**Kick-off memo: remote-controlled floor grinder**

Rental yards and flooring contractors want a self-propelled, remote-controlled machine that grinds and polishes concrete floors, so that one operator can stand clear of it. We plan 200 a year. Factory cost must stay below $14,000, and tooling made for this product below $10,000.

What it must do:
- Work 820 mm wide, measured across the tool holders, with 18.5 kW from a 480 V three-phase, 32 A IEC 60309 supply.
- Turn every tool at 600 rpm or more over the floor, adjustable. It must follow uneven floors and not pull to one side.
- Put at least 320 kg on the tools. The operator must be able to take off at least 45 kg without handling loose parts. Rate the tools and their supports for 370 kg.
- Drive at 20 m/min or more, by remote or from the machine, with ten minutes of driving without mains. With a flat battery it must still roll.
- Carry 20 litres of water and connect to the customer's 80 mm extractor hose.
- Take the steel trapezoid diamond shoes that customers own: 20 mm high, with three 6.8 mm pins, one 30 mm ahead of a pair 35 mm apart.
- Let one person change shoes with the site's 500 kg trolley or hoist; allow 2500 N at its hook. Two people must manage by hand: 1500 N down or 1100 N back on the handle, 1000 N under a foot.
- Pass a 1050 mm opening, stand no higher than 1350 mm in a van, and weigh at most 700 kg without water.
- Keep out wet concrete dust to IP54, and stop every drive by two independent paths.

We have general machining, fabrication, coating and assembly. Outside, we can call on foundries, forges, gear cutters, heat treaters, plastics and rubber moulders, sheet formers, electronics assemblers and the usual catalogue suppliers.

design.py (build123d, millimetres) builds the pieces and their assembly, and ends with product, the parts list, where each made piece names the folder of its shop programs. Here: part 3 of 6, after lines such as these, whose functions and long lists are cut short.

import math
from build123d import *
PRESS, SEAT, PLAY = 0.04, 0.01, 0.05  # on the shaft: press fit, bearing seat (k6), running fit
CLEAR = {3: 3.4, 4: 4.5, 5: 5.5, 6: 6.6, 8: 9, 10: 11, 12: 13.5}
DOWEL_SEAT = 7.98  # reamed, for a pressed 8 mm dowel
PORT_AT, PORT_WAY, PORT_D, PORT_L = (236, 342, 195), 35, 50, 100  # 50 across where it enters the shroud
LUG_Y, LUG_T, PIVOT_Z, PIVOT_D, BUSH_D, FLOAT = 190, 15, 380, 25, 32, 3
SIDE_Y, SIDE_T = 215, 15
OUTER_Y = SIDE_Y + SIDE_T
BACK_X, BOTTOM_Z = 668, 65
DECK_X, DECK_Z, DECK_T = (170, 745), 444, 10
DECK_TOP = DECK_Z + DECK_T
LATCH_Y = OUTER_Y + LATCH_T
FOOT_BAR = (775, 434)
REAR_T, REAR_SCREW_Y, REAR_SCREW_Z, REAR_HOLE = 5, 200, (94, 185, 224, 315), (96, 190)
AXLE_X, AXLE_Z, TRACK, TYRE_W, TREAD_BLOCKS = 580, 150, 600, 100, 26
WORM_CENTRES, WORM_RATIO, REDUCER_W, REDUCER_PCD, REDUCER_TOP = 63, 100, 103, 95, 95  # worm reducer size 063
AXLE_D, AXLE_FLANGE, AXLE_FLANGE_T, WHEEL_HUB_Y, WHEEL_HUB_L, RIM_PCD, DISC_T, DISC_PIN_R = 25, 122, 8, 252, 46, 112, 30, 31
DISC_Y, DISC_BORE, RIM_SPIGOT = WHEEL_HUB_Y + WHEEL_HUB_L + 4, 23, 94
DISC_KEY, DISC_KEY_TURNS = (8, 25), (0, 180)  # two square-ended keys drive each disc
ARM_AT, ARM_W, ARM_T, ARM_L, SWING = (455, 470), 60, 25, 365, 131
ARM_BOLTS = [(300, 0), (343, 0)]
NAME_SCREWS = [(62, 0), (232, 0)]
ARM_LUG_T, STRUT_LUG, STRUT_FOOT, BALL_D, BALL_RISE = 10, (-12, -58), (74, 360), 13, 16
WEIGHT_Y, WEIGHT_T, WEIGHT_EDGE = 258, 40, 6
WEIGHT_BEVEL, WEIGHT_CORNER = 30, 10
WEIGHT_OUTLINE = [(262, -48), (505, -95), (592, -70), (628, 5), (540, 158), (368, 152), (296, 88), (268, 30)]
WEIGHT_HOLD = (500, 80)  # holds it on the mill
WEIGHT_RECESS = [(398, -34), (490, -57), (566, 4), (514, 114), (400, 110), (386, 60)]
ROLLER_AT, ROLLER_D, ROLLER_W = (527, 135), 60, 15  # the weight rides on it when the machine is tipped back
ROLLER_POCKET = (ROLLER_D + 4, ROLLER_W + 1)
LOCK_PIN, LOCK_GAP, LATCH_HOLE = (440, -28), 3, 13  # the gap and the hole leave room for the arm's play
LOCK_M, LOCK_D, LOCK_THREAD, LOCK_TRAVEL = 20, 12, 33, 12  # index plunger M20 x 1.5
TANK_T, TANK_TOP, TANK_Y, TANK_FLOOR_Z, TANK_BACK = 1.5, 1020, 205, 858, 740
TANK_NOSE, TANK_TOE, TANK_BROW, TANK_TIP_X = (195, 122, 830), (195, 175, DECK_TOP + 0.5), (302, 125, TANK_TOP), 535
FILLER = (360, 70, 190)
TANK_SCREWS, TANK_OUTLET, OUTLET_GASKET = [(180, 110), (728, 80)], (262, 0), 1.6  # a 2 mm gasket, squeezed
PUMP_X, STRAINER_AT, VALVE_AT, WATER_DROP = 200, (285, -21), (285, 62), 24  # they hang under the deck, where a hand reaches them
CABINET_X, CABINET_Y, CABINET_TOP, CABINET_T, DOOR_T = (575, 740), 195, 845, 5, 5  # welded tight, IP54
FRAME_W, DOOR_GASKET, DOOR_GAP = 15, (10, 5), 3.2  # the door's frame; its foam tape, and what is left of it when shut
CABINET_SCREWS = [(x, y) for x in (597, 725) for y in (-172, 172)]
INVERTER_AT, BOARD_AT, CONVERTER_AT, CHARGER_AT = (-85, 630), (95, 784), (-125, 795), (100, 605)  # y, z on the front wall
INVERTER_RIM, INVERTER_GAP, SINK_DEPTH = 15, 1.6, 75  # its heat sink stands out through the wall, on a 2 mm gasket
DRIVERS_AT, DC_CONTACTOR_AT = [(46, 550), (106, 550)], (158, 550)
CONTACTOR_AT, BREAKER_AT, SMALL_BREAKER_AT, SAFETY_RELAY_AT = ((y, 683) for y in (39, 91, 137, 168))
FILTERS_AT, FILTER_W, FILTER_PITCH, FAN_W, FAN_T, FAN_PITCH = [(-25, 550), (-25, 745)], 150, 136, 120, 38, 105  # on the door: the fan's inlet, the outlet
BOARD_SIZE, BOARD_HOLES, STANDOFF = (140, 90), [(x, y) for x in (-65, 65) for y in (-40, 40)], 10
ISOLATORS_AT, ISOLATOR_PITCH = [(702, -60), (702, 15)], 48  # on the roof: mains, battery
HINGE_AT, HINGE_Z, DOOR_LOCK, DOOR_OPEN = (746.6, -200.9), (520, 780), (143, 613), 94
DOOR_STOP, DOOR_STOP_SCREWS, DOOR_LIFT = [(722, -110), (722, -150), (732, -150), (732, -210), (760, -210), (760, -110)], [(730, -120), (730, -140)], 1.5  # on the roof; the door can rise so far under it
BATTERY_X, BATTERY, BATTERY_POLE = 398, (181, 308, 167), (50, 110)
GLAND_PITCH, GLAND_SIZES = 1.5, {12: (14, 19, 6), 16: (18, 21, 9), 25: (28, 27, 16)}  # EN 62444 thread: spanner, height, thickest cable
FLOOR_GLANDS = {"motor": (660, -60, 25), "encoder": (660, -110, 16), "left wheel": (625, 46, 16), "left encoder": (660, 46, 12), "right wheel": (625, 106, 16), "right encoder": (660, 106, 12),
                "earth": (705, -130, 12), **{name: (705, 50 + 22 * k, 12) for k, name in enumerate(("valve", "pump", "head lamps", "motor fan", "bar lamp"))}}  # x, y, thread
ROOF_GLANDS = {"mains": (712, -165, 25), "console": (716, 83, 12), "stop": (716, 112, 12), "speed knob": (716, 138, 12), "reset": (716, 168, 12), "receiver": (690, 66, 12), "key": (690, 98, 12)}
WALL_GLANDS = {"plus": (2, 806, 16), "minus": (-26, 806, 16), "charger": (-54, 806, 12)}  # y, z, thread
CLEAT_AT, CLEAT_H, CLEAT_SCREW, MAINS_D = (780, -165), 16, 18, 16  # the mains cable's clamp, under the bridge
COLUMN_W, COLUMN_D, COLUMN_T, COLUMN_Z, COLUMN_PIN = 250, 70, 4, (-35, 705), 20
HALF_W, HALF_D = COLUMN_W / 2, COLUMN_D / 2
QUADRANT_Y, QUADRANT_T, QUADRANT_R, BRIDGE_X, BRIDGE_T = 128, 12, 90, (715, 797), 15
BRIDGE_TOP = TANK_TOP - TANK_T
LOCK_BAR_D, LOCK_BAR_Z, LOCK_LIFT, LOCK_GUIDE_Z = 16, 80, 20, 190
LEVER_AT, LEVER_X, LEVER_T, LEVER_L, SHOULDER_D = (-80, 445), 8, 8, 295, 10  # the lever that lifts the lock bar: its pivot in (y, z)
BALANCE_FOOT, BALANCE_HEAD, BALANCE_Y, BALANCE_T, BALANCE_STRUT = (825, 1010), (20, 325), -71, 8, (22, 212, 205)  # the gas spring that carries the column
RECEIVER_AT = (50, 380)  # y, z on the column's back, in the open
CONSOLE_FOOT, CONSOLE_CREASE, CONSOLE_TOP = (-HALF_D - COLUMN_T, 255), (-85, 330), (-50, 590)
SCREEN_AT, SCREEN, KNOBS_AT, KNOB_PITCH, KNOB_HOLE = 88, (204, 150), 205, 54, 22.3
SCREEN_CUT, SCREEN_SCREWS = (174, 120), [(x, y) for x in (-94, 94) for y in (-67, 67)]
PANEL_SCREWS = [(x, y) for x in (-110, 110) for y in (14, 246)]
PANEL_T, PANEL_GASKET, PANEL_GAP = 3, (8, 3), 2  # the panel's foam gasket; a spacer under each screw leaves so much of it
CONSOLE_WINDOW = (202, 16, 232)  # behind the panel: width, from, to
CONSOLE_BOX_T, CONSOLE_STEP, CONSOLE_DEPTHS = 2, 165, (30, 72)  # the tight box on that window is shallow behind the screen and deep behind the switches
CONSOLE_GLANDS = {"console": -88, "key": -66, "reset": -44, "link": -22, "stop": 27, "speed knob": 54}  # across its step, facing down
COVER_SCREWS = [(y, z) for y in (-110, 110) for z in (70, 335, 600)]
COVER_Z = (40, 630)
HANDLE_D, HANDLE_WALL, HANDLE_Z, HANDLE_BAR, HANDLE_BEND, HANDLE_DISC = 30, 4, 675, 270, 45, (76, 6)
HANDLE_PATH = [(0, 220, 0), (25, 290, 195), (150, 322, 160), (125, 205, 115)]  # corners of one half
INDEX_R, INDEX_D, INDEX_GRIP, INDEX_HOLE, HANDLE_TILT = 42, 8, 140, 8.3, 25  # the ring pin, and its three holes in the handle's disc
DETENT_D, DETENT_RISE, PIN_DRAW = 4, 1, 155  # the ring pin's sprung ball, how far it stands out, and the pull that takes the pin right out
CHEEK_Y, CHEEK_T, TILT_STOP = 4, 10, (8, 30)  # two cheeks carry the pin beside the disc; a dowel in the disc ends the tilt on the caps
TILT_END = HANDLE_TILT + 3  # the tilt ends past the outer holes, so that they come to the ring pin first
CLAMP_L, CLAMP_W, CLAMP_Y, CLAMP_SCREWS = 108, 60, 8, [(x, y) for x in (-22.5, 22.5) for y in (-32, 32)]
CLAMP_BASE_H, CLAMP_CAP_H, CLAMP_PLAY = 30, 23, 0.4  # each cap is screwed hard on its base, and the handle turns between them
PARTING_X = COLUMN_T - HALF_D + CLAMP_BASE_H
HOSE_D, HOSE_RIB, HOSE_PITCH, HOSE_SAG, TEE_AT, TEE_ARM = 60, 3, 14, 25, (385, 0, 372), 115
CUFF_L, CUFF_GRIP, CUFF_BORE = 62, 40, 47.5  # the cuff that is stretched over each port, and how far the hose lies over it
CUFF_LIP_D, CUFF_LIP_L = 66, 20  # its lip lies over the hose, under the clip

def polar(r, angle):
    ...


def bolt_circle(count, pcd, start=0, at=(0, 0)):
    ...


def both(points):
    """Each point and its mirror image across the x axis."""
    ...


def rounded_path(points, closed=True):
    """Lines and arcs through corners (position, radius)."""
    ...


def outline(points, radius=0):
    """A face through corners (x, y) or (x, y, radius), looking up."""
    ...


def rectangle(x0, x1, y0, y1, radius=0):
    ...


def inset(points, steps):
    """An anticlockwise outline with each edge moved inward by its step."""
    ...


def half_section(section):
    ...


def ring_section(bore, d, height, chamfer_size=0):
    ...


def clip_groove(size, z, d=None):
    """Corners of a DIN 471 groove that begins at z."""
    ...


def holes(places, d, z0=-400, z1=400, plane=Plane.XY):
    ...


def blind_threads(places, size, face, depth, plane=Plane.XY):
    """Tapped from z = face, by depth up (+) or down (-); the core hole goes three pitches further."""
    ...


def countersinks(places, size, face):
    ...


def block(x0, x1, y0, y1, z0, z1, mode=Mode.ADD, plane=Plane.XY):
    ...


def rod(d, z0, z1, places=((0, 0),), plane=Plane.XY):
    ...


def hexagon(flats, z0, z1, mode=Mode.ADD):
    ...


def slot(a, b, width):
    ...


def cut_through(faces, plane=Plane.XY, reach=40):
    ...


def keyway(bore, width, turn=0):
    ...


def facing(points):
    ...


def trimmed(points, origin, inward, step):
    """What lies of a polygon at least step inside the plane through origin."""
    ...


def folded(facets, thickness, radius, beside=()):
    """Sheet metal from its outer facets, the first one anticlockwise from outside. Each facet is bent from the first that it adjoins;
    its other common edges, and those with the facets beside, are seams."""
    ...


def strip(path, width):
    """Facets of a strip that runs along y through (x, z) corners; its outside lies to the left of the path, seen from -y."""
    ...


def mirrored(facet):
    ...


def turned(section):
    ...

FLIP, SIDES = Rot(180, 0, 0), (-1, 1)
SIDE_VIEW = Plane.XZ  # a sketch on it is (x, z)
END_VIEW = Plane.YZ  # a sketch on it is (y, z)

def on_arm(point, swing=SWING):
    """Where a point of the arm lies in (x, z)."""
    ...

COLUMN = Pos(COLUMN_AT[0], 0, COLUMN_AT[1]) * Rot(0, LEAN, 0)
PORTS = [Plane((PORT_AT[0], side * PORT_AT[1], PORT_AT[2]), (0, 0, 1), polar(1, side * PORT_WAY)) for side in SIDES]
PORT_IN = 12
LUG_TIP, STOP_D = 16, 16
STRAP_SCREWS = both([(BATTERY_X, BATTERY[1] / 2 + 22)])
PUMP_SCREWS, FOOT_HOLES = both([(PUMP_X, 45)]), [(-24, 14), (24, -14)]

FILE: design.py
def make_axle_flange():
    with BuildPart() as flange:
        extrude(rectangle(-AXLE_FLANGE / 2, AXLE_FLANGE / 2, -AXLE_FLANGE / 2, AXLE_FLANGE / 2, 10), amount=AXLE_FLANGE_T)
        Hole(17.5)
        countersinks(bolt_circle(4, REDUCER_PCD, 45), 8, AXLE_FLANGE_T)
    return flange.part


RIM_Y, RIM_SCREWS = WHEEL_HUB_Y + 36, bolt_circle(6, RIM_PCD, 30)
WHEEL_HUB = [(BUSH_D, 0, 0.8), (56, 0, 1), (56, 22), (132, 22, 1), (132, RIM_Y - WHEEL_HUB_Y, 0.5), (RIM_SPIGOT - 0.1, RIM_Y - WHEEL_HUB_Y), (RIM_SPIGOT - 0.1, WHEEL_HUB_L, 1), (BUSH_D, WHEEL_HUB_L, 0.8)]
DRIVE_DISC = [(DISC_BORE, 0, 0.3), (RIM_SPIGOT - 1, 0, 0.5), (RIM_SPIGOT - 1, DISC_T, 1), (DISC_BORE, DISC_T, 0.5)]


def make_wheel_hub():
    with BuildPart() as hub:
        revolve(half_section(WHEEL_HUB), axis=Axis.Z)
        holes(RIM_SCREWS, 8)
        holes(bolt_circle(2, 2 * DISC_PIN_R), LOCK_D + 0.2, WHEEL_HUB_L - LOCK_TRAVEL, WHEEL_HUB_L)
    return hub.part


def make_hub_bush():
    """Flanged sintered bush, drawn from the underside of its flange."""
    return turned([(AXLE_D, -16.5), (BUSH_D + PRESS, -16.5, 0.6), (BUSH_D + PRESS, 0), (39, 0), (39, 3.5), (AXLE_D, 3.5)])


def make_drive_disc():
    with BuildPart() as disc:
        revolve(half_section(DRIVE_DISC), axis=Axis.Z)
        for turn in DISC_KEY_TURNS:
            keyway(DISC_BORE, DISC_KEY[0], turn)
        holes([(-DISC_PIN_R, 0)], LOCK_M)
    return disc.part


def make_wheel_rim():
    half, web = TYRE_W / 2 - 8, RIM_Y - TRACK / 2
    with BuildPart() as rim:
        revolve(half_section([(RIM_SPIGOT, web), (140, web), (140, 3 - half), (146, -half), (168, -half), (168, 4 - half), (148, 4 - half), (148, half - 4), (168, half - 4), (168, half), (146, half), (140, half - 3), (140, web + 4), (RIM_SPIGOT, web + 4)]), axis=Axis.Z)
        holes(RIM_SCREWS, CLEAR[8])
    return rim.part


def make_tyre():
    """Foam-filled, with seven rows of diamond blocks."""
    half, bead, base = TYRE_W / 2, TYRE_W / 2 - 12, AXLE_Z - 6
    wall = [(148, bead), (169, bead), (172, half - 6), (200, half - 2), (204, half), (250, half), (254, half - 2), (274, half - 2), (2 * base, half - 6)]
    tread = [(-15, -2.5), (-4, -8), (4, -8), (15, -2.5), (15, 2.5), (4, 8), (-4, 8), (-15, 2.5)]
    with BuildPart() as tyre:
        revolve(half_section([(d, -z) for d, z in wall] + wall[::-1]), axis=Axis.Z)
        extrude([Rot(0, 0, (k + row % 2 / 2) * 360 / TREAD_BLOCKS) * (Plane((base - 6, 0, 13.2 * row), (0, 1, 0), (1, 0, 0)) * outline(tread)) for k in range(TREAD_BLOCKS) for row in range(-3, 4)], amount=11.4)
    return tyre.part


# ---------------------------------------------------------------- Swing weights

ARM_Y = OUTER_Y + 15
WEIGHT_POCKET, WEIGHT_FLOOR = ARM_Y + ARM_T - WEIGHT_Y, LATCH_Y + LOCK_GAP + LOCK_THREAD - WEIGHT_Y
ARM_POCKET, BOLT_SEAT = [(x, side * (ARM_W / 2 + 0.5)) for x, side in ((245, -1), (ARM_L + 1, -1), (ARM_L + 1, 1), (245, 1))], WEIGHT_POCKET + 13
ROLLER_THREAD = 15


def make_arm():
    with BuildPart() as arm:
        extrude(rectangle(0, ARM_L, -ARM_W / 2, ARM_W / 2), amount=ARM_T)
        rod(ARM_W, 0, ARM_T)
        fillet(arm.edges().filter_by(Axis.Z).group_by(Axis.X)[-1], 10)
        Hole(BUSH_D / 2)
        holes(ARM_BOLTS, 12)
        holes(NAME_SCREWS, 6)
    return arm.part


def make_arm_lug():
    x, y = STRUT_LUG
    with BuildPart() as lug:
        extrude(outline([(-32, 30, 26), (-32, y + 6, 8), (x - 6, y - LUG_TIP, 10), (x + 18, y - LUG_TIP, 10), (44, -22, 10), (44, 30, 6)]), amount=ARM_LUG_T)
        Hole(20.5)
        holes([STRUT_LUG], 8)
    return lug.part


def make_name_plate():
    with BuildPart() as plate:
        extrude(outline([(42, -20), (236, -20), (254, 20), (58, 20)], 4), amount=1.5)
        holes(NAME_SCREWS, CLEAR[6])
    return plate.part


ARM_BUSH = [(PIVOT_D + 0.1, 0, 0.5), (40, 0, 0.5), (40, 14.8), (BUSH_D + PRESS, 14.8), (BUSH_D + PRESS, 14.8 + ARM_T, 0.8), (PIVOT_D + 0.1, 14.8 + ARM_T, 0.5)]
ARM_PIN_L = ARM_Y + ARM_T + 0.3 - SIDE_Y
ARM_PIN = [(0, -4), (30, -4, 1), (30, 0), (PIVOT_D + PRESS, 0), (PIVOT_D + PRESS, SIDE_T - 1), (PIVOT_D - PLAY, SIDE_T), (PIVOT_D - PLAY, ARM_PIN_L, 1), (0, ARM_PIN_L)]


def make_arm_bush():
    return turned(ARM_BUSH)


def make_arm_pin():
    with BuildPart() as pin:
        revolve(half_section(ARM_PIN), axis=Axis.Z)
        blind_threads([(0, 0)], 8, ARM_PIN_L, -16)
    return pin.part


def make_weight():
    """The right one, its flat back on z = 0."""
    flare = (WEIGHT_T - WEIGHT_FLOOR) * math.tan(math.radians(WEIGHT_BEVEL))
    mouth = outline(inset(WEIGHT_RECESS, [-flare] * len(WEIGHT_RECESS)), WEIGHT_CORNER + flare)
    with BuildPart() as weight:
        extrude(outline(WEIGHT_OUTLINE), amount=WEIGHT_EDGE)
        extrude(Pos(0, 0, WEIGHT_EDGE) * outline(WEIGHT_OUTLINE), amount=WEIGHT_T - WEIGHT_EDGE, taper=WEIGHT_BEVEL)
        extrude(Pos(0, 0, WEIGHT_T) * mouth, amount=WEIGHT_FLOOR - WEIGHT_T, taper=WEIGHT_BEVEL, mode=Mode.SUBTRACT)
        extrude(outline(ARM_POCKET, WEIGHT_CORNER), amount=WEIGHT_POCKET, mode=Mode.SUBTRACT)
        holes(ARM_BOLTS, CLEAR[12])
        holes(ARM_BOLTS, 20, BOLT_SEAT, WEIGHT_T)
        holes([LOCK_PIN], LOCK_M)
        holes([WEIGHT_HOLD], CLEAR[6])
        holes([ROLLER_AT], ROLLER_POCKET[0], 0, ROLLER_POCKET[1])
        blind_threads([ROLLER_AT], 8, ROLLER_POCKET[1], ROLLER_THREAD)
    return weight.part


def make_roller():
    return turned(ring_section(SHOULDER_D + 0.2, ROLLER_D, ROLLER_W, 1))


STRUT_HEAD = on_arm(STRUT_LUG)

STRUT_L, STRUT_ANGLE = math.dist(STRUT_FOOT, STRUT_HEAD), math.degrees(math.atan2(STRUT_HEAD[1] - STRUT_FOOT[1], STRUT_HEAD[0] - STRUT_FOOT[0]))


def strut_place(side, along=0):
    """With x along the strut and z outward."""
    c, s = polar(1, STRUT_ANGLE)
    return Plane((STRUT_FOOT[0] + along * c, side * LATCH_Y, STRUT_FOOT[1] + along * s), (c, 0, s), (0, side, 0)).location


def make_ball_stud():
    """DIN 71803 13, M8"""
    with BuildPart() as stud:
        hexagon(13, 0, 4)
        rod(8, -10, BALL_RISE)
        with Locations((0, 0, BALL_RISE)):
            Sphere(BALL_D / 2)
    return stud.part


def strut_socket(way):
    rod(20, BALL_RISE - 4, BALL_RISE + 8)
    rod(12, 8 * way, 22 * way, [(0, BALL_RISE)], END_VIEW)
    with Locations((0, 0, BALL_RISE)):
        Sphere(BALL_D / 2 + 0.1, mode=Mode.SUBTRACT)


def make_strut_tube(sizes):
    d, length, _ = sizes
    with BuildPart() as tube:
        strut_socket(1)
        rod(d, 20, length, [(0, BALL_RISE)], END_VIEW)
        holes([(0, BALL_RISE)], 10.2, 28, length, END_VIEW)
    return tube.part


def make_strut_rod(sizes):
    with BuildPart() as piston_rod:
        strut_socket(-1)
        rod(10, -sizes[2], -20, [(0, BALL_RISE)], END_VIEW)
    return piston_rod.part


# ---------------------------------------------------------------- Tank

def tank_facets():
    """The right side's facets (flank, cheek, brow) and the spine's (top, forehead, face, foot)."""
    nose, toe, brow = (Vector(p) for p in (TANK_NOSE, TANK_TOE, TANK_BROW))
    tip = Vector(TANK_TIP_X, TANK_Y, TANK_TOP)
    normal = (toe - nose).cross(tip - nose)
    on_cheek = lambda y, z: (nose.X - (normal.Y * (y - nose.Y) + normal.Z * (z - nose.Z)) / normal.X, y, z)
    heel, temple = on_cheek(TANK_Y, toe.Z), on_cheek(TANK_Y - 6, TANK_TOP)
    nose, toe, brow, tip = (tuple(p) for p in (nose, toe, brow, tip))
    corner = (BRIDGE_X[0] - 5, TANK_Y, TANK_TOP)
    flank = [heel, tip, corner, (590, TANK_Y, 640), (590, TANK_Y, toe[2])]
    side = [flank, [toe, nose, temple, tip, heel], [nose, brow, temple]]
    half = [brow, temple, tip, (TANK_BACK, TANK_Y, TANK_TOP)]
    low = (toe[0], toe[1] - (DECK_TOP + TANK_T - toe[2]) * (toe[1] - nose[1]) / (nose[2] - toe[2]), DECK_TOP + TANK_T)
    spine = [mirrored(half)[::-1] + half[::-1], [brow, nose, *mirrored([brow, nose])], [nose, low, *mirrored([nose, low])], [low, (DECK_X[0], *low[1:]), *mirrored([low, (DECK_X[0], *low[1:])])]]
    return side, spine


def make_tank_side():
    """The right one."""
    side, spine = tank_facets()
    with BuildPart() as wall:
        add(folded(side, TANK_T, 2, spine))
    return wall.part


def make_tank_spine():
    side, spine = tank_facets()
    x, length, width = FILLER
    with BuildPart() as wall:
        add(folded(spine, TANK_T, 2, side + [mirrored(f) for f in side]))
        cut_through([rectangle(x - length / 2, x + length / 2, -width / 2, width / 2, 6)], Plane.XY.offset(TANK_TOP), 5)
        holes(both(TANK_SCREWS[:1]), CLEAR[6], DECK_Z, DECK_TOP + 5)
        holes(both(TANK_SCREWS[1:]), CLEAR[6], TANK_TOP - 5, TANK_TOP + 5)
    return wall.part


def make_tank_floor():
    """Floor and back of the 24 litre water room"""
    side, spine = tank_facets()
    floor = [Vector(x, y, TANK_FLOOR_Z) for x, y in ((100, -300), (100, 300), (655, 300), (655, -300))]
    for facet in side + [mirrored(f) for f in side] + spine[1:2]:
        out = facing(facet) * math.copysign(1, facing(facet).dot(Vector(facet[0]) - Vector(480, 0, 900)))
        floor = trimmed(floor, Vector(facet[0]), -out, TANK_T * (1 + out.Z) + 0.1)
    wide = TANK_Y - TANK_T - 0.1
    back = [(655, -wide, TANK_FLOOR_Z), (655, wide, TANK_FLOOR_Z), (703, wide, BRIDGE_TOP - 0.5), (703, -wide, BRIDGE_TOP - 0.5)]
    with BuildPart() as wall:
        add(folded([floor, back], TANK_T, 2))
        holes([TANK_OUTLET], 17, 800, 900)
    return wall.part


def make_tank_lid():
    """Lies on the filler opening, with a tongue folded down into each end."""
    _, length, width = FILLER
    x, y, tongue = length / 2 + 8, width / 2 - 0.5, length / 2 - 8
    top = [(-x, -y, TANK_T), (x, -y, TANK_T), (x, y, TANK_T), (-x, y, TANK_T)]
    end = [(-tongue, y, TANK_T), (tongue, y, TANK_T), (tongue, y, -14), (-tongue, y, -14)]
    with BuildPart() as lid:
        add(folded([top, end, mirrored(end)], TANK_T, 2))
        Hole(9)
    return lid.part


def make_tank_outlet():
    """Bulkhead fitting with a 3/8 inch hose tail, hanging from the floor."""
    with BuildPart() as outlet:
        rod(16, 0, 12)
        hexagon(27, -42, 0)
        rod(10, -62, -42)
        Hole(3)
    return outlet.part


PUMP_PORT, PUMP_MOTOR, STRAINER_PORTS, VALVE_PORTS = 38, (46, 34, 38), (64, 28), (26, 30)  # how far the ports reach; the motor's diameter, half length and drop


def make_pump():
    """Like the strainer and the valve, it is drawn from the deck's underside"""
    d, half, drop = PUMP_MOTOR
    with BuildPart() as pump:
        extrude(rectangle(-28, 28, -54, 54, 6), amount=-3)
        block(-20, 20, -30, 30, -20, -3)
        rod(d, -half, half, [(0, -drop)], SIDE_VIEW)
        block(-26, 26, -half, -8, -68, -3)
        rod(8, -PUMP_PORT, PUMP_PORT, [(STRAINER_AT[1], -WATER_DROP)], END_VIEW)
        holes(both([(0, PUMP_SCREWS[1][1])]), CLEAR[6])
    return pump.part


def water_unit(half_width, d, drop):
    """A body on a foot, with a bowl or a coil under it."""
    extrude(rectangle(-31, 31, -21, 21, 5), amount=-3)
    block(-17, 17, -half_width, half_width, -40, -3)
    rod(d, -drop, -40)
    holes(FOOT_HOLES, CLEAR[6])


def make_strainer():
    """The tank's hose plugs in on the left, and shuts itself when it is pulled off. One outlet feeds the pump, the other the valve."""
    inlet, outlet = STRAINER_PORTS
    with BuildPart() as strainer:
        water_unit(18, 33, 84)
        rod(16, 18, inlet - 8, [(0, -WATER_DROP)], SIDE_VIEW)
        rod(8, -outlet, inlet, [(0, -WATER_DROP)], SIDE_VIEW)
        rod(8, -outlet, 0, [(0, -WATER_DROP)], END_VIEW)
    return strainer.part


def make_water_valve():
    inlet, outlet = VALVE_PORTS
    with BuildPart() as valve:
        water_unit(15, 28, 78)
        rod(8, 0, inlet, [(0, -WATER_DROP)], SIDE_VIEW)
        rod(8, 0, outlet, [(0, -WATER_DROP)], END_VIEW)
    return valve.part


# ---------------------------------------------------------------- Cabinet and electrical units

WALL_X, INNER_Y, FRAME_X = CABINET_X[0] + CABINET_T, CABINET_Y - CABINET_T, CABINET_X[1] + CABINET_T
DOOR_X = FRAME_X + DOOR_GAP
UNITS = {"inverter": (175, 260, 110), "contactor": (48, 80, 90), "breaker": (54, 80, 70), "small breaker": (36, 80, 70), "safety relay": (23, 80, 100), "dc contactor": (40, 70, 60),
         "driver": (58, 125, 105), "charger": (160, 130, 55), "converter": (98, 40, 60), "receiver": (70, 80, 36)}  # width, height, depth


def unit_screws(kind, at=(0, 0)):
    width, height, _ = UNITS[kind]
    across = (14 - width / 2, width / 2 - 14) if width > 100 else (0,)
    return [(at[0] + u, at[1] + way * (height / 2 + 7)) for u in across for way in SIDES]


def make_unit(kind):
    """A case with cooling ribs and a terminal row, on two feet with screw holes."""
    width, height, depth = UNITS[kind]
    with BuildPart() as unit:
        extrude([rectangle(-width / 2, width / 2, way * height / 2 - 14, way * height / 2 + 14, 3) for way in SIDES], amount=3)
        extrude(Pos(0, 0, 1) * rectangle(-width / 2, width / 2, -height / 2, height / 2, 3), amount=depth - 1)
        block(6 - width / 2, width / 2 - 6, -height / 2, 14 - height / 2, depth - 12, depth, Mode.SUBTRACT)
        for k in range(int(depth / 24)):
            for side in SIDES:
                block(side * width / 2, side * (width / 2 - 4), -height / 2, height / 2, 6 + 10 * k, 11 + 10 * k, Mode.SUBTRACT)
        holes(unit_screws(kind), CLEAR[5])
    return unit.part


WALL_UNITS = [("contactor", CONTACTOR_AT), ("breaker", BREAKER_AT), ("small breaker", SMALL_BREAKER_AT), ("safety relay", SAFETY_RELAY_AT), ("dc contactor", DC_CONTACTOR_AT),
              *(("driver", at) for at in DRIVERS_AT), ("converter", CONVERTER_AT)]  # all face the door
UNIT_SCREWS = [spot for kind, at in WALL_UNITS for spot in unit_screws(kind, at)]
INVERTER_W, INVERTER_H, _ = UNITS["inverter"]
INVERTER_HOLES = [(side * (INVERTER_W + INVERTER_RIM) / 2, k * (INVERTER_H + INVERTER_RIM) / 2) for side in SIDES for k in (-1, 0, 1)]
FAN_HOLES, FILTER_HOLES, ISOLATOR_HOLES = ([(u * pitch / 2, v * pitch / 2) for u in SIDES for v in SIDES] for pitch in (FAN_PITCH, FILTER_PITCH, ISOLATOR_PITCH))


def about(places, pattern):
    return [(at[0] + u, at[1] + v) for at in places for u, v in pattern]


def centred(width, height, at=(0, 0), radius=0):
    return rectangle(at[0] - width / 2, at[0] + width / 2, at[1] - height / 2, at[1] + height / 2, radius)


BOARD_SPOTS, INVERTER_SCREWS, FAN_SCREWS = about([BOARD_AT], BOARD_HOLES), about([INVERTER_AT], INVERTER_HOLES), about(FILTERS_AT[:1], FAN_HOLES)
FILTER_SCREWS, ISOLATOR_SCREWS = about(FILTERS_AT, FILTER_HOLES), about(ISOLATORS_AT, ISOLATOR_HOLES)


def inverter_flange(z0, z1):
    extrude(Pos(0, 0, z0) * centred(INVERTER_W + 2 * INVERTER_RIM, INVERTER_H + 2 * INVERTER_RIM, radius=4), amount=z1 - z0)
    holes(INVERTER_HOLES, CLEAR[5])


def make_inverter():
    """Drawn from the wall's outer face. Its own fans draw air down through the heat sink and blow it out under the deck."""
    back, duct = CABINET_T + UNITS["inverter"][2], DECK_TOP + 2 - INVERTER_AT[1]
    with BuildPart() as inverter:
        inverter_flange(-INVERTER_GAP - 3, -INVERTER_GAP)
        extrude(Pos(0, 0, -INVERTER_GAP) * centred(INVERTER_W, INVERTER_H, radius=3), amount=back + INVERTER_GAP)
        block(6 - INVERTER_W / 2, INVERTER_W / 2 - 6, -INVERTER_H / 2, 14 - INVERTER_H / 2, back - 12, back, Mode.SUBTRACT)
        block(-INVERTER_W / 2, INVERTER_W / 2, duct, INVERTER_H / 2, -SINK_DEPTH, -INVERTER_GAP - 3)
        cut_through([centred(10, SINK_DEPTH - 14, (13 * k, -SINK_DEPTH / 2 - 5)) for k in range(-6, 7)], SIDE_VIEW, 200)
    return inverter.part


def make_inverter_gasket():
    with BuildPart() as gasket:
        inverter_flange(-1, 1)
        cut_through([centred(INVERTER_W + 1, INVERTER_H + 1, radius=3)])
    return gasket.part


def make_cabinet():
    x0, x1 = CABINET_X
    floor, roof, wall = (DECK_Z, DECK_TOP + 6), (CABINET_TOP - 6, CABINET_TOP + 1), (x0 - 1, x0 + 6, END_VIEW)
    with BuildPart() as cabinet:
        add(folded(strip([(x1, DECK_TOP), (x0, DECK_TOP), (x0, CABINET_TOP), (x1, CABINET_TOP)], 2 * INNER_Y), CABINET_T, CABINET_T))
        for glands, panel in ((FLOOR_GLANDS, floor), (ROOF_GLANDS, roof), (WALL_GLANDS, wall)):
            for size in {size for *_, size in glands.values()}:
                holes([spot for *spot, thread in glands.values() if thread == size], size, *panel)
        holes(CABINET_SCREWS, 5, *floor)
        holes(DOOR_STOP_SCREWS, 5, *roof)
        holes(ISOLATORS_AT, 10, *roof)
        holes(ISOLATOR_SCREWS, CLEAR[4], *roof)
        cut_through([centred(INVERTER_W + 1, INVERTER_H + 1, INVERTER_AT, 3)], END_VIEW.offset(x0), 10)
        holes(UNIT_SCREWS + INVERTER_SCREWS + unit_screws("charger", CHARGER_AT), 5, *wall)
        holes(BOARD_SPOTS, 3, *wall)
    return cabinet.part


def make_cabinet_side():
    """Drawn in (x, z)."""
    with BuildPart() as wall:
        extrude(outline([(CABINET_X[0], DECK_TOP, 4), (CABINET_X[1], DECK_TOP), (CABINET_X[1], CABINET_TOP), (CABINET_X[0], CABINET_TOP, 4)]), amount=CABINET_T)
    return wall.part


def door_outline(inward=0, radius=3):
    """In (y, z), so far in from the cabinet's edges."""
    return rectangle(inward - CABINET_Y, CABINET_Y - inward, DECK_TOP + inward, CABINET_TOP - inward, radius)


def make_door_frame():
    with BuildPart() as frame:
        extrude(door_outline(), amount=CABINET_T)
        cut_through([door_outline(FRAME_W)])
    return frame.part


def make_door_gasket():
    width, thickness = DOOR_GASKET
    with BuildPart() as gasket:
        extrude(door_outline((FRAME_W - width) / 2), amount=thickness)
        cut_through([door_outline((FRAME_W + width) / 2)])
    return gasket.part


KEEPER_T = 10


def make_lock_keeper():
    """The lock's tongue turns behind it, and draws the door down on its gasket."""
    with BuildPart() as keeper:
        extrude(rectangle(DOOR_LOCK[0] + 18, INNER_Y, DOOR_LOCK[1] - 10, DOOR_LOCK[1] + 10), amount=KEEPER_T)
    return keeper.part


def make_door():
    with BuildPart() as door:
        extrude(rectangle(-CABINET_Y, CABINET_Y, DECK_TOP, CABINET_TOP - DOOR_LIFT, 3), amount=DOOR_T)
        holes([DOOR_LOCK], 19.2)
        holes(FILTERS_AT, FAN_W - 4)
        holes(FAN_SCREWS + FILTER_SCREWS, 4)
    return door.part


def make_door_stop():
    """Reaches over the door and its hinge line, so that the door can't be lifted off its pins or out of its keeper."""
    with BuildPart() as stop:
        extrude(outline(DOOR_STOP, 3), amount=CABINET_T)
        holes(DOOR_STOP_SCREWS, CLEAR[5])
    return stop.part


def make_hinge_half(pin):
    """Weld-on bullet hinge 12 x 60, drawn from its joint. Each half has a flat that lies on the edge of frame or door."""
    way = -1 if pin else 1
    with BuildPart() as half:
        add(turned([(0, -30), (12, -30, 3), (12, 0), (7, 0), (7, 18, 1), (0, 18)] if pin else [(7.1, 0), (12, 0), (12, 30, 3), (0, 30), (0, 19), (7.1, 19)]))
        block(way * DOOR_GAP / 2, way * 5, 3.3, -CABINET_Y - HINGE_AT[1], 0, way * 27)
    return half.part


def make_lock_barrel():
    return turned([(13.1, -20), (19, -20), (19, 0), (23, 0), (22, 3), (13.1, 3)])


def make_lock_plug():
    with BuildPart() as plug:
        revolve(half_section([(0, -23.2), (13, -23.2), (13, 3.1), (16, 3.1), (16, 4.5), (0, 4.5)]), axis=Axis.Z)
        block(-4, 4, -4, 4, -25, -23.2)
        holes([(0, 0)], 4, -25, -15)
        block(-1, 1, -4, 4, 0, 5, Mode.SUBTRACT)
    return plug.part


def make_lock_tongue():
    """Its edges are ramps, which draw the door in."""
    with BuildPart() as tongue:
        extrude(Pos(0, 0, -25.2) * slot((0, 0), (27, 0), 16), amount=2)
        extrude([Plane.YZ.offset(10) * outline([(side * 2, -23.2), (side * 8, -24.8), (side * 8, -23.2)]) for side in SIDES], amount=30, mode=Mode.SUBTRACT)
        block(-4.03, 4.03, -4.03, 4.03, -26, -23, Mode.SUBTRACT)
    return tongue.part


def make_gland(size):
    """Its seal closes on any cable of its range; it is drawn open"""
    flats, height, bore = GLAND_SIZES[size]
    with BuildPart() as gland:
        revolve(half_section([(0, -6), (size, -6), (size, 0), (flats - 1, 0), (flats - 1, height, 3), (0, height)]), axis=Axis.Z)
        hexagon(flats, 0, 5)
        hexagon(flats, 8, height - 5)
        Hole(bore / 2)
    return gland.part


def make_cleat_half():
    """Drawn from its parting face; the cable lies along x."""
    with BuildPart() as half:
        extrude(centred(30, 2 * CLEAT_SCREW + 20, radius=3), amount=CLEAT_H)
        holes([(0, 0)], MAINS_D, plane=END_VIEW)
        holes(both([(0, CLEAT_SCREW)]), CLEAR[8])
    return half.part


def make_earth_stud():
    """Its flange is masked when the plate is coated, so the lug lies on bare metal."""
    return turned([(0, 0), (12, 0), (12, 2), (6, 2), (6, 16, 0.6), (0, 16)])


def make_earth_lug():
    with BuildPart() as lug:
        rod(12, 0, 1)
        block(-18, 0, -2.5, 2.5, 0, 1)
        block(-18, -10, -2.5, 2.5, 0, 5)
        Hole(3.2)
    return lug.part


def make_fan():
    with BuildPart() as fan:
        extrude(centred(FAN_W, FAN_W, radius=4), amount=FAN_T)
        Hole(FAN_W / 2 - 2.2)
        rod(42, 1, FAN_T - 1)
        with Locations(*[Rot(0, 0, 360 * k / 7) * Pos(39, 0, FAN_T / 2) * Rot(40, 0, 0) for k in range(7)]):
            Box(39, 22, 1.2)
        holes(FAN_HOLES, CLEAR[4])
    return fan.part


MAT_T, GRILLE_T = 10, 16


def make_fan_filter():
    with BuildPart() as mat:
        extrude(centred(FAN_W + 4, FAN_W + 4, radius=4), amount=MAT_T)
        holes(FAN_HOLES, 6, 0, 4)
    return mat.part


def make_filter_grille():
    with BuildPart() as grille:
        extrude(centred(FILTER_W, FILTER_W, radius=6), amount=GRILLE_T)
        extrude(centred(FAN_W + 4, FAN_W + 4, radius=4), amount=MAT_T, mode=Mode.SUBTRACT)
        cut_through([centred(FAN_W - 4, 9, (0, 13 * k), 2) for k in range(-4, 5)])
        holes(FILTER_HOLES, CLEAR[4])
    return grille.part


def make_isolator():
    """Its contacts, from the back of the panel."""
    with BuildPart() as switch:
        extrude(rectangle(-29, 29, -29, 29, 4), amount=-48)
        holes(ISOLATOR_HOLES, 4, -12, 0)
    return switch.part


def make_isolator_knob():
    with BuildPart() as knob:
        extrude(rectangle(-32, 32, -32, 32, 3), amount=6)
        rod(38, 6, 10)
        extrude(Pos(0, 0, 10) * slot((0, -17), (0, 17), 10), amount=22)
        rod(8, -CABINET_T, 0)
        holes(ISOLATOR_HOLES, CLEAR[4])
    return knob.part


def make_control_board():
    with BuildPart() as board:
        extrude(rectangle(-BOARD_SIZE[0] / 2, BOARD_SIZE[0] / 2, -BOARD_SIZE[1] / 2, BOARD_SIZE[1] / 2), amount=1.6)
        holes(BOARD_HOLES, 3.2)
    return board.part


def make_battery():
    length, width, height = BATTERY
    with BuildPart() as battery:
        extrude(rectangle(-length / 2, length / 2, -width / 2, width / 2, 8), amount=height)
        rod(16, height, height + 14, both([BATTERY_POLE]))
    return battery.part


def make_battery_strap():
    """Drawn with x across the machine."""
    half, top = BATTERY[1] / 2 + 4.5, BATTERY[2] + 2
    with BuildPart() as strap:
        add(folded(strip([(-half - 32, 2), (-half, 2), (-half, top), (half, top), (half, 2), (half + 32, 2)], 60), 2, 2))
        holes([(y, 0) for _, y in STRAP_SCREWS], CLEAR[6], -1, 5)
    return strap.part


# ---------------------------------------------------------------- Column

FACE_TILT = math.degrees(math.atan2(CONSOLE_TOP[0] - CONSOLE_CREASE[0], CONSOLE_TOP[1] - CONSOLE_CREASE[1]))
FACE = Plane((CONSOLE_CREASE[0], 0, CONSOLE_CREASE[1]), (0, -1, 0), Vector(-1, 0, 0).rotate(Axis.Y, FACE_TILT))  # x across, y up, z outward
CHIN = Plane((CONSOLE_CREASE[0], 0, CONSOLE_CREASE[1]), (0, -1, 0), (CONSOLE_FOOT[1] - CONSOLE_CREASE[1], 0, CONSOLE_CREASE[0] - CONSOLE_FOOT[0]))
PANEL_FACE, CHIN_SCREWS = PANEL_GAP + PANEL_T, [(x, -36) for x in (-100, 100)]
KNOB_SPOTS = [((k - 1.5) * KNOB_PITCH, KNOBS_AT) for k in range(4)]
LEVER_SLOT = slot(*((LEVER_X + SHOULDER_D / 2, LEVER_AT[1] + way * 32) for way in SIDES), SHOULDER_D)  # in the right side
RIGHT_SIDE = SIDE_VIEW.offset(-HALF_W)
COLUMN_WINDOW = (-107, 107, 470, 570)  # for the console's box


def make_column():
    z0, z1 = COLUMN_Z
    front = [(-HALF_D, HALF_W, z0), (-HALF_D, -HALF_W, z0), (-HALF_D, -HALF_W, z1), (-HALF_D, HALF_W, z1)]
    side = [(-HALF_D, HALF_W, z0), (-HALF_D, HALF_W, z1), (HALF_D, HALF_W, z1), (HALF_D, HALF_W, z0)]
    lip = [(HALF_D, y, COVER_Z[k]) for y, k in ((HALF_W, 0), (HALF_W, 1), (HALF_W - 30, 1), (HALF_W - 30, 0))]
    with BuildPart() as column:
        add(folded([front, side, mirrored(side), lip, mirrored(lip)], COLUMN_T, COLUMN_T))
        cut_through([slot((0, LOCK_BAR_Z), (0, LOCK_BAR_Z + LOCK_LIFT), LOCK_BAR_D + 0.3), slot((0, HANDLE_Z), (60, HANDLE_Z), HANDLE_D + 2)], SIDE_VIEW, 140)
        holes([(0, 0)], COLUMN_PIN + 0.6, plane=SIDE_VIEW)
        holes([(0, HANDLE_Z - INDEX_R)], CLEAR[INDEX_D], 0, COLUMN_W, SIDE_VIEW)
        cut_through([LEVER_SLOT], RIGHT_SIDE, 10)
        cut_through([rectangle(*COLUMN_WINDOW, 5), slot((0, HANDLE_Z - INDEX_R), (0, z1 + 25), 2 * CHEEK_Y)], END_VIEW.offset(-HALF_D), 5)
        holes(COVER_SCREWS, 4, HALF_D - 5, HALF_D + 1, END_VIEW)
    return column.part


def make_column_cover():
    """Drawn in (y, z). The gas spring swings out through its notch"""
    with BuildPart() as cover:
        extrude(rectangle(5 - HALF_W, HALF_W - 5, *COVER_Z, 3), amount=2)
        cut_through([rectangle(BALANCE_Y - BALANCE_T - 5, BALANCE_Y + BALL_RISE + 15, 0, BALANCE_HEAD[1] - 12, 8)])
        holes(COVER_SCREWS, CLEAR[4])
        holes(unit_screws("receiver", RECEIVER_AT), CLEAR[5])
        holes([RECEIVER_AT], 20)
    return cover.part


def make_column_rib():
    with BuildPart() as rib:
        extrude(rectangle(-88, 88, -16, 16, 4), amount=5)
    return rib.part


def console_window(outward_by=0):
    width, low, high = CONSOLE_WINDOW
    return rectangle(-width / 2 - outward_by, width / 2 + outward_by, low - outward_by, high + outward_by, 4 + outward_by)


def make_console():
    (fx, fz), (cx, cz), (tx, tz), y = CONSOLE_FOOT, CONSOLE_CREASE, CONSOLE_TOP, HALF_W + COLUMN_T
    face = [(cx, y, cz), (cx, -y, cz), (tx, -y, tz), (tx, y, tz)]
    chin = [(cx, y, cz), (cx, -y, cz), (fx, -y, fz), (fx, y, fz)]
    side = [(cx, y, cz), (tx, y, tz), (-HALF_D, y, tz + 4), (22, y, tz + 4), (22, y, fz + 30), (-16, y, fz), (fx, y, fz)]
    with BuildPart() as console:
        add(folded([face, chin, side, mirrored(side)], COLUMN_T, COLUMN_T))
        cut_through([console_window()], FACE, 5)
        cut_through([LEVER_SLOT], RIGHT_SIDE, 10)
        holes(PANEL_SCREWS, 4, -5, 1, FACE)
        holes(CHIN_SCREWS, 4, -5, 1, CHIN)
    return console.part


CONSOLE_GAP = -HALF_D - CONSOLE_TOP[0] - COLUMN_T


def make_console_top():
    with BuildPart() as top:
        extrude(rectangle(-HALF_D - CONSOLE_GAP, -HALF_D, 4 - HALF_W, HALF_W - 4), amount=COLUMN_T)
    return top.part


def on_face(up, depth):
    """In the column's (x, z): so far up the console's face, and so deep behind it."""
    point = FACE.from_local_coords((0, up, -depth))
    return point.X, point.Z


def console_box_path():
    (_, low, high), (shallow, deep) = CONSOLE_WINDOW, CONSOLE_DEPTHS
    low, high = low - CONSOLE_BOX_T, high + CONSOLE_BOX_T
    return [on_face(*p) for p in ((high, COLUMN_T), (high, deep), (CONSOLE_STEP, deep), (CONSOLE_STEP, shallow), (low, shallow), (low, COLUMN_T))]


CONSOLE_GLAND_DEPTH = sum(CONSOLE_DEPTHS) / 2 + 1
STEP = Plane(FACE.from_local_coords((0, CONSOLE_STEP, -CONSOLE_GLAND_DEPTH)), FACE.x_dir, -FACE.y_dir)  # x across, z down and out of the box


def make_console_box():
    """With its two sides, the panel and its gasket it shuts in the backs of screen and switches, IP54"""
    with BuildPart() as box:
        add(folded(strip(console_box_path(), CONSOLE_WINDOW[0]), CONSOLE_BOX_T, CONSOLE_BOX_T))
        holes([(x, 0) for x in CONSOLE_GLANDS.values()], 12.3, -4, 1, STEP)
    return box.part


def make_console_box_side():
    """Drawn in the column's (x, z)"""
    with BuildPart() as wall:
        extrude(outline([(*p, CONSOLE_BOX_T * (0 < k < 5)) for k, p in enumerate(console_box_path())]), amount=CONSOLE_BOX_T)
    return wall.part


def make_panel_gasket():
    """Closed-cell EPDM"""
    width, thickness = PANEL_GASKET
    with BuildPart() as gasket:
        extrude(console_window(width), amount=thickness)
        cut_through([console_window()])
        holes(PANEL_SCREWS, 9.4)
    return gasket.part


def make_screen_panel():
    drop = PANEL_FACE * math.tan(math.radians(FACE.z_dir.get_angle(CHIN.z_dir)) / 2)
    at = lambda plane, x, y: tuple(plane.from_local_coords((x, y, PANEL_FACE)))
    face = [at(FACE, x, y) for x, y in ((-120, -drop), (120, -drop), (120, 256), (-120, 256))]
    chin = [face[0], face[1], at(CHIN, 108, -62), at(CHIN, -108, -62)]
    with BuildPart() as panel:
        add(folded([face, chin], PANEL_T, 2 * COLUMN_T + PANEL_GAP))
        cut_through([rectangle(-SCREEN_CUT[0] / 2, SCREEN_CUT[0] / 2, SCREEN_AT - SCREEN_CUT[1] / 2, SCREEN_AT + SCREEN_CUT[1] / 2)], FACE, 8)
        holes([(x, SCREEN_AT + y) for x, y in SCREEN_SCREWS], CLEAR[4], 0, 8, FACE)
        holes(KNOB_SPOTS, KNOB_HOLE, 0, 8, FACE)
        holes(PANEL_SCREWS, CLEAR[4], 0, 8, FACE)
        holes(CHIN_SCREWS, CLEAR[4], 0, 8, CHIN)
    return panel.part


def make_screen():
    """7 inch touch panel"""
    (w, h), (cut_w, cut_h) = SCREEN, SCREEN_CUT
    with BuildPart() as screen:
        extrude(rectangle(-w / 2, w / 2, -h / 2, h / 2, 6), amount=8)
        block(0.5 - cut_w / 2, cut_w / 2 - 0.5, 0.5 - cut_h / 2, cut_h / 2 - 0.5, -30, 0)
        block(-78, 78, -48, 40, 5, 8, Mode.SUBTRACT)
        holes([(x, 58) for x in range(-63, 64, 18)], 7, 7, 8)
        holes(SCREEN_SCREWS, 4, 0, 7)
    return screen.part


def make_screen_glass():
    with BuildPart() as glass:
        block(-78, 78, -48, 40, 5, 6)
    return glass.part


def make_control(kind):
    """A 22 mm panel unit with its contact block, from the panel's face."""
    head = {"stop": [(29, 8), (18, 8), (18, 18), (38, 20), (38, 28), (28, 33), (0, 34)], "knob": [(34, 3), (26, 5), (23, 20), (0, 21)]}.get(kind, [(29, 9, 2), (0, 9)])
    with BuildPart() as control:
        revolve(half_section([(0, -36), (21, -36), (21, -13), (22, -13), (22, 0), (head[0][0], 0), *head]), axis=Axis.Z)
        if kind == "selector":
            block(-3.5, 3.5, -13, 13, 9, 24)
        if kind == "key":
            extrude(END_VIEW * outline([(-4, 8), (4, 8), (4, 16), (11, 20), (11, 34), (-11, 34), (-11, 20), (-4, 16)]), amount=1.2, both=True)
    return control.part


BOSS_L = 22
PIVOT_BOSS = ring_section(COLUMN_PIN + 0.1, 36, BOSS_L, 0.5)
COLUMN_GRIP = QUADRANT_Y + QUADRANT_T - (HALF_W - COLUMN_T - BOSS_L) + 0.3
COLUMN_AXLE = [(0, -5), (32, -5, 1.5), (32, 0), (COLUMN_PIN - PLAY, 0), *clip_groove(20, COLUMN_GRIP, COLUMN_PIN - PLAY), (COLUMN_PIN - PLAY, COLUMN_GRIP + 5, 1), (0, COLUMN_GRIP + 5)]
LOCK_BAR_L, LOCK_SPRING = 340, (1.4, 14, LOCK_GUIDE_Z - LOCK_BAR_Z - LOCK_BAR_D / 2)  # wire, outside, fitted length


def make_pivot_boss():
    return turned(PIVOT_BOSS)


def make_column_pin():
    return turned(COLUMN_AXLE)


def make_lock_bar():
    with BuildPart() as bar:
        rod(LOCK_BAR_D, -LOCK_BAR_L / 2, LOCK_BAR_L / 2, plane=SIDE_VIEW)
        Hole(4)
    return bar.part


def make_lock_guide():
    with BuildPart() as guide:
        extrude(rectangle(COLUMN_T - HALF_D, 16, -30, 30), amount=6)
        Hole(4.2)
    return guide.part


def make_lock_spring():
    wire, d, length = LOCK_SPRING
    return turned(ring_section(d - 2 * wire, d, length))


ROD_HEAD, LINK_Z = (2 * LEVER_X, -34, 10), LEVER_AT[1] - LOCK_LIFT / 2  # the rod's head: square, from and to about its pin
LOCK_ROD_Z, ROD_THREADS = (LOCK_BAR_Z - 18, LINK_Z + ROD_HEAD[1] + 16), (26, 16)
LOCK_ROD_L, LEVER_BOSS_L = LOCK_ROD_Z[1] - LOCK_ROD_Z[0], LEVER_X + HALF_D - COLUMN_T
LEVER_BOSS = [(0, 0), (20, 0, 0.5), (20, LEVER_BOSS_L, 0.5), (0, LEVER_BOSS_L)]


def make_lock_rod():
    """Threaded at both ends"""
    with BuildPart() as bar:
        rod(8, 0, LOCK_ROD_L)
    return bar.part


def make_rod_head():
    """It joins the lock rod to the lever"""
    square, low, high = ROD_HEAD
    with BuildPart() as head:
        block(-square / 2, square / 2, -square / 2, square / 2, low, high)
        blind_threads([(0, 0)], 8, low, ROD_THREADS[1] + 3)
        holes([(0, 0)], 8, plane=END_VIEW)
    return head.part


def make_lever_boss():
    """The lock lever's pivot, inside the column"""
    with BuildPart() as boss:
        revolve(half_section(LEVER_BOSS), axis=Axis.Z)
        blind_threads([(0, 0)], 8, LEVER_BOSS_L, -16)
    return boss.part


def make_lock_lever():
    """Drawn from its pivot; the hand lifts its far end."""
    arm = -LEVER_AT[0]
    edge = [(-12, -12, 11), (arm + 20, -12, 100), (arm + 100, -7, 100), (LEVER_L, -7, 6)]
    with BuildPart() as lever:
        extrude(outline(edge + [(x, -y, r) for x, y, r in edge[::-1]]), amount=LEVER_T)
        holes([(0, 0)], SHOULDER_D + 0.2)
        cut_through([slot((arm - 1, 0), (arm + 1.5, 0), SHOULDER_D + 0.2)])
    return lever.part


def make_balance_lug():
    """Takes the gas spring's head; drawn in the column's (x, z)"""
    x, z = BALANCE_HEAD
    with BuildPart() as lug:
        extrude(outline([(COLUMN_T - HALF_D, z - 50), (x + 11, z - 11, 10), (x + 11, z + 11, 10), (COLUMN_T - HALF_D, z + 20)]), amount=BALANCE_T)
        holes([BALANCE_HEAD], 8)
    return lug.part


BALANCE_ENDS = [Vector(BALANCE_FOOT[0], BALANCE_Y, BALANCE_FOOT[1]), (COLUMN * Pos(BALANCE_HEAD[0], BALANCE_Y, BALANCE_HEAD[1])).position]
BALANCE_PLACES = [Plane(end, BALANCE_ENDS[0] - BALANCE_ENDS[1], (0, 1, 0)).location for end in BALANCE_ENDS]  # the rod is at the foot, so that its oil damps the fall

def handle_corners():
    half = [Vector(p) for p in HANDLE_PATH]
    start = Vector(0, HANDLE_BAR / 2, 0)
    return [start, *half, *(Vector(p.X, -p.Y, p.Z) for p in [start, *half][::-1])]


def make_handle():
    points = handle_corners()
    path = rounded_path([(p, HANDLE_BEND * (0 < k < len(points) - 1)) for k, p in enumerate(points)], closed=False)
    with BuildPart() as handle:
        with BuildSketch(Plane(points[0], z_dir=(0, 1, 0))):
            Circle(HANDLE_D / 2)
            Circle(HANDLE_D / 2 - HANDLE_WALL, mode=Mode.SUBTRACT)
        sweep(path=path)
    return handle.part


def make_handle_bar():
    return turned(ring_section(HANDLE_D - 2 * HANDLE_WALL, HANDLE_D, HANDLE_BAR))


TILT_STOP_R = (PARTING_X + CLAMP_CAP_H + TILT_STOP[0] / 2) / math.cos(math.radians(TILT_END))


def make_handle_disc():
    """Drawn in the column's (x, z), about the handle's axis."""
    d, thickness = HANDLE_DISC
    index = [polar(INDEX_R, k * HANDLE_TILT - 90) for k in (-1, 0, 1)]
    with BuildPart() as disc:
        rod(d, 0, thickness)
        with BuildSketch():
            SlotArc(Edge.make_three_point_arc(*index), 20)
        extrude(amount=thickness)
        Hole(HANDLE_D / 2 + 0.1)
        holes(index, INDEX_HOLE)
        holes([(TILT_STOP_R, 0)], DOWEL_SEAT)
    return disc.part


def make_index_cheek():
    """Welded under a clamp base, on a jig pin through both cheeks; drawn like the disc"""
    wall, top = COLUMN_T - HALF_D, -CLAMP_W / 2
    with BuildPart() as cheek:
        extrude(outline([(wall, top), (PARTING_X, top), (13, top - 4, 4), (13, -INDEX_R - 13, 8), (wall, -INDEX_R - 25)]), amount=CHEEK_T)
        holes([(0, -INDEX_R)], INDEX_HOLE)
    return cheek.part


DETENT_AT = (INDEX_D / 2 + DETENT_RISE - DETENT_D / 2, 0, -INDEX_GRIP - 1)  # just behind the far cheek


def make_ring_pin():
    """Detent pin, from its shoulder. Its ring hangs toward -y."""
    tip = -INDEX_GRIP - 9
    with BuildPart() as pin:
        revolve(half_section([(0, tip), (INDEX_D, tip, 1), (INDEX_D, 0), (13, 0), (13, 2), (INDEX_D, 2), (INDEX_D, 12, 1), (0, 12)]), axis=Axis.Z)
        holes([DETENT_AT[1:]], DETENT_D + 0.1, 0, INDEX_D, END_VIEW)
        with Locations((0, -14, 8)):
            Torus(14, 1)
    return pin.part


def make_detent_ball():
    with BuildPart() as ball:
        Sphere(DETENT_D / 2)
    return ball.part


def make_handle_clamp(cap):
    """One half of a bearing block, from its parting face; the handle lies along y."""
    high, centre = (CLAMP_CAP_H, PARTING_X) if cap else (CLAMP_BASE_H, -PARTING_X)
    with BuildPart() as clamp:
        block(-CLAMP_W / 2, CLAMP_W / 2, -CLAMP_L / 2, CLAMP_L / 2, -high, 0)
        holes([(0, centre)], HANDLE_D + CLAMP_PLAY, plane=SIDE_VIEW)
        if cap:
            holes(CLAMP_SCREWS, CLEAR[8])
        else:
            blind_threads(CLAMP_SCREWS, 8, 0, -18)
    return clamp.part


# ---------------------------------------------------------------- Dust hoses

TEE_WAY, TEE_LEG = Vector(1, 0, -1).normalized(), 95
HOSE_STRAP_AT, HOSE_STRAP_WAY = Vector(FOOT_BAR[0] + 48, 0, 305), Vector(1, 0, 1)
COUPLING_AT, COUPLING_WAY, COUPLING_L, COUPLING_CUFF = Vector(1090, 0, 360), Vector(1, 0, -0.3).normalized(), 200, 66
PLUG_AT, PLUG_WAY = Vector(1140, -135, 610), Vector(1, 0, -0.85).normalized()


def make_tee():
    """Stainless tee, 60 mm"""
    leg = Plane((0, 0, 0), z_dir=TEE_WAY)
    with BuildPart() as tee:
        rod(HOSE_D, -TEE_ARM, TEE_ARM, plane=SIDE_VIEW)
        rod(HOSE_D - 0.02, 0, TEE_LEG, plane=leg)
        holes([(0, 0)], HOSE_D - 3, plane=SIDE_VIEW)
        holes([(0, 0)], HOSE_D - 3.2, 0, TEE_LEG, leg)
    return tee.part


def make_hose(start, way_in, through, end, way_out, plain=30):
    """Spiral hose with a plain length at each end; its ribs are rings"""
    curve = Edge.make_spline([start + way_in * plain, *map(Vector, through), end - way_out * 30], [way_in, way_out], scale=False)
    count = 2 * round(curve.length / HOSE_PITCH)
    stations = [(start, way_in, 0), *((curve.position_at(k / count), curve.tangent_at(k / count), HOSE_RIB * (k % 2)) for k in range(count + 1)), (end, way_out, 0)]
    across, skins = Plane(start, z_dir=way_in).x_dir, ([], [])
    for point, way, rib in stations:
        across = (across - way * across.dot(way)).normalized()
        for skin, wall in zip(skins, (1.2 + rib, rib)):
            skin.append(Wire.make_circle(HOSE_D / 2 + wall, Plane(point, across, way)))
    faces = [face for skin in skins for a, b in zip(skin, skin[1:]) for face in Face.make_surface_from_curves(a.edge(), b.edge()).faces()]
    with BuildPart() as hose:
        add(Solid(Shell(faces + [Face(skins[0][k], [skins[1][k]]) for k in (0, -1)])).fix())
    return hose.part


PORT_END = PORTS[1].from_local_coords((0, 0, PORT_L - PORT_IN))
BRANCH_END = Vector(TEE_AT) + Vector(0, TEE_ARM - 30, 0)


def make_branch_hose():
    """The right one; its tightest bend is one and a half diameters."""
    return make_hose(PORT_END - PORTS[1].z_dir * CUFF_GRIP, PORTS[1].z_dir, [(398, 421, 229), (447, 384, 294)], BRANCH_END, Vector(0, -1, 0), CUFF_GRIP + 2)


def make_hose_cuff():
    """Fills out a port to the hose's bore. One clip draws its lip down on the hose, the hose on the cuff, and the cuff on the port. Drawn from the port's end."""
    squeezed, lip = HOSE_D + 2, CUFF_LIP_L - CUFF_GRIP
    return turned([(CUFF_BORE, -CUFF_L, 1.5), (HOSE_D, -CUFF_L, 1), (HOSE_D, -CUFF_GRIP - 7), (CUFF_LIP_D, -CUFF_GRIP - 3), (CUFF_LIP_D, lip), (squeezed, lip), (squeezed, -CUFF_GRIP),
                   (HOSE_D, -CUFF_GRIP), (HOSE_D, 0, 2), (CUFF_BORE, 0)])


def make_outlet_hose():
    through = [(560, 0, 210), (BACK_X, 0, REAR_HOLE[1]), (755, 0, 235), HOSE_STRAP_AT, (940, 0, 376)]
    return make_hose(Vector(TEE_AT) + TEE_WAY * (TEE_LEG - 30), TEE_WAY, through, COUPLING_AT, COUPLING_WAY)


def make_hose_clip(bore):
    with BuildPart() as clip:
        revolve(half_section(ring_section(bore, bore + 1.4, 12)), axis=Axis.Z)
        block(bore / 2 + 0.3, bore / 2 + 9, -10, 10, 0, 12)
    return clip.part


def make_hose_coupling():
    """Takes the extractor's 80 mm hose. Its spigot stretches the outlet hose, and a clip draws its cuff down on it."""
    spigot = HOSE_D + 1.3
    return turned([(54, -30), (spigot, -30, 1), (spigot, 0), (HOSE_D + 2.4, 0), (HOSE_D + 2.4, -24), (COUPLING_CUFF, -24), (COUPLING_CUFF, 0), (72, 0), (72, 60),
                   (86, 80), (86, 150), (94, 152), (94, COUPLING_L), (86, COUPLING_L), (86, 160), (78, 160), (78, 84), (54, 50)])
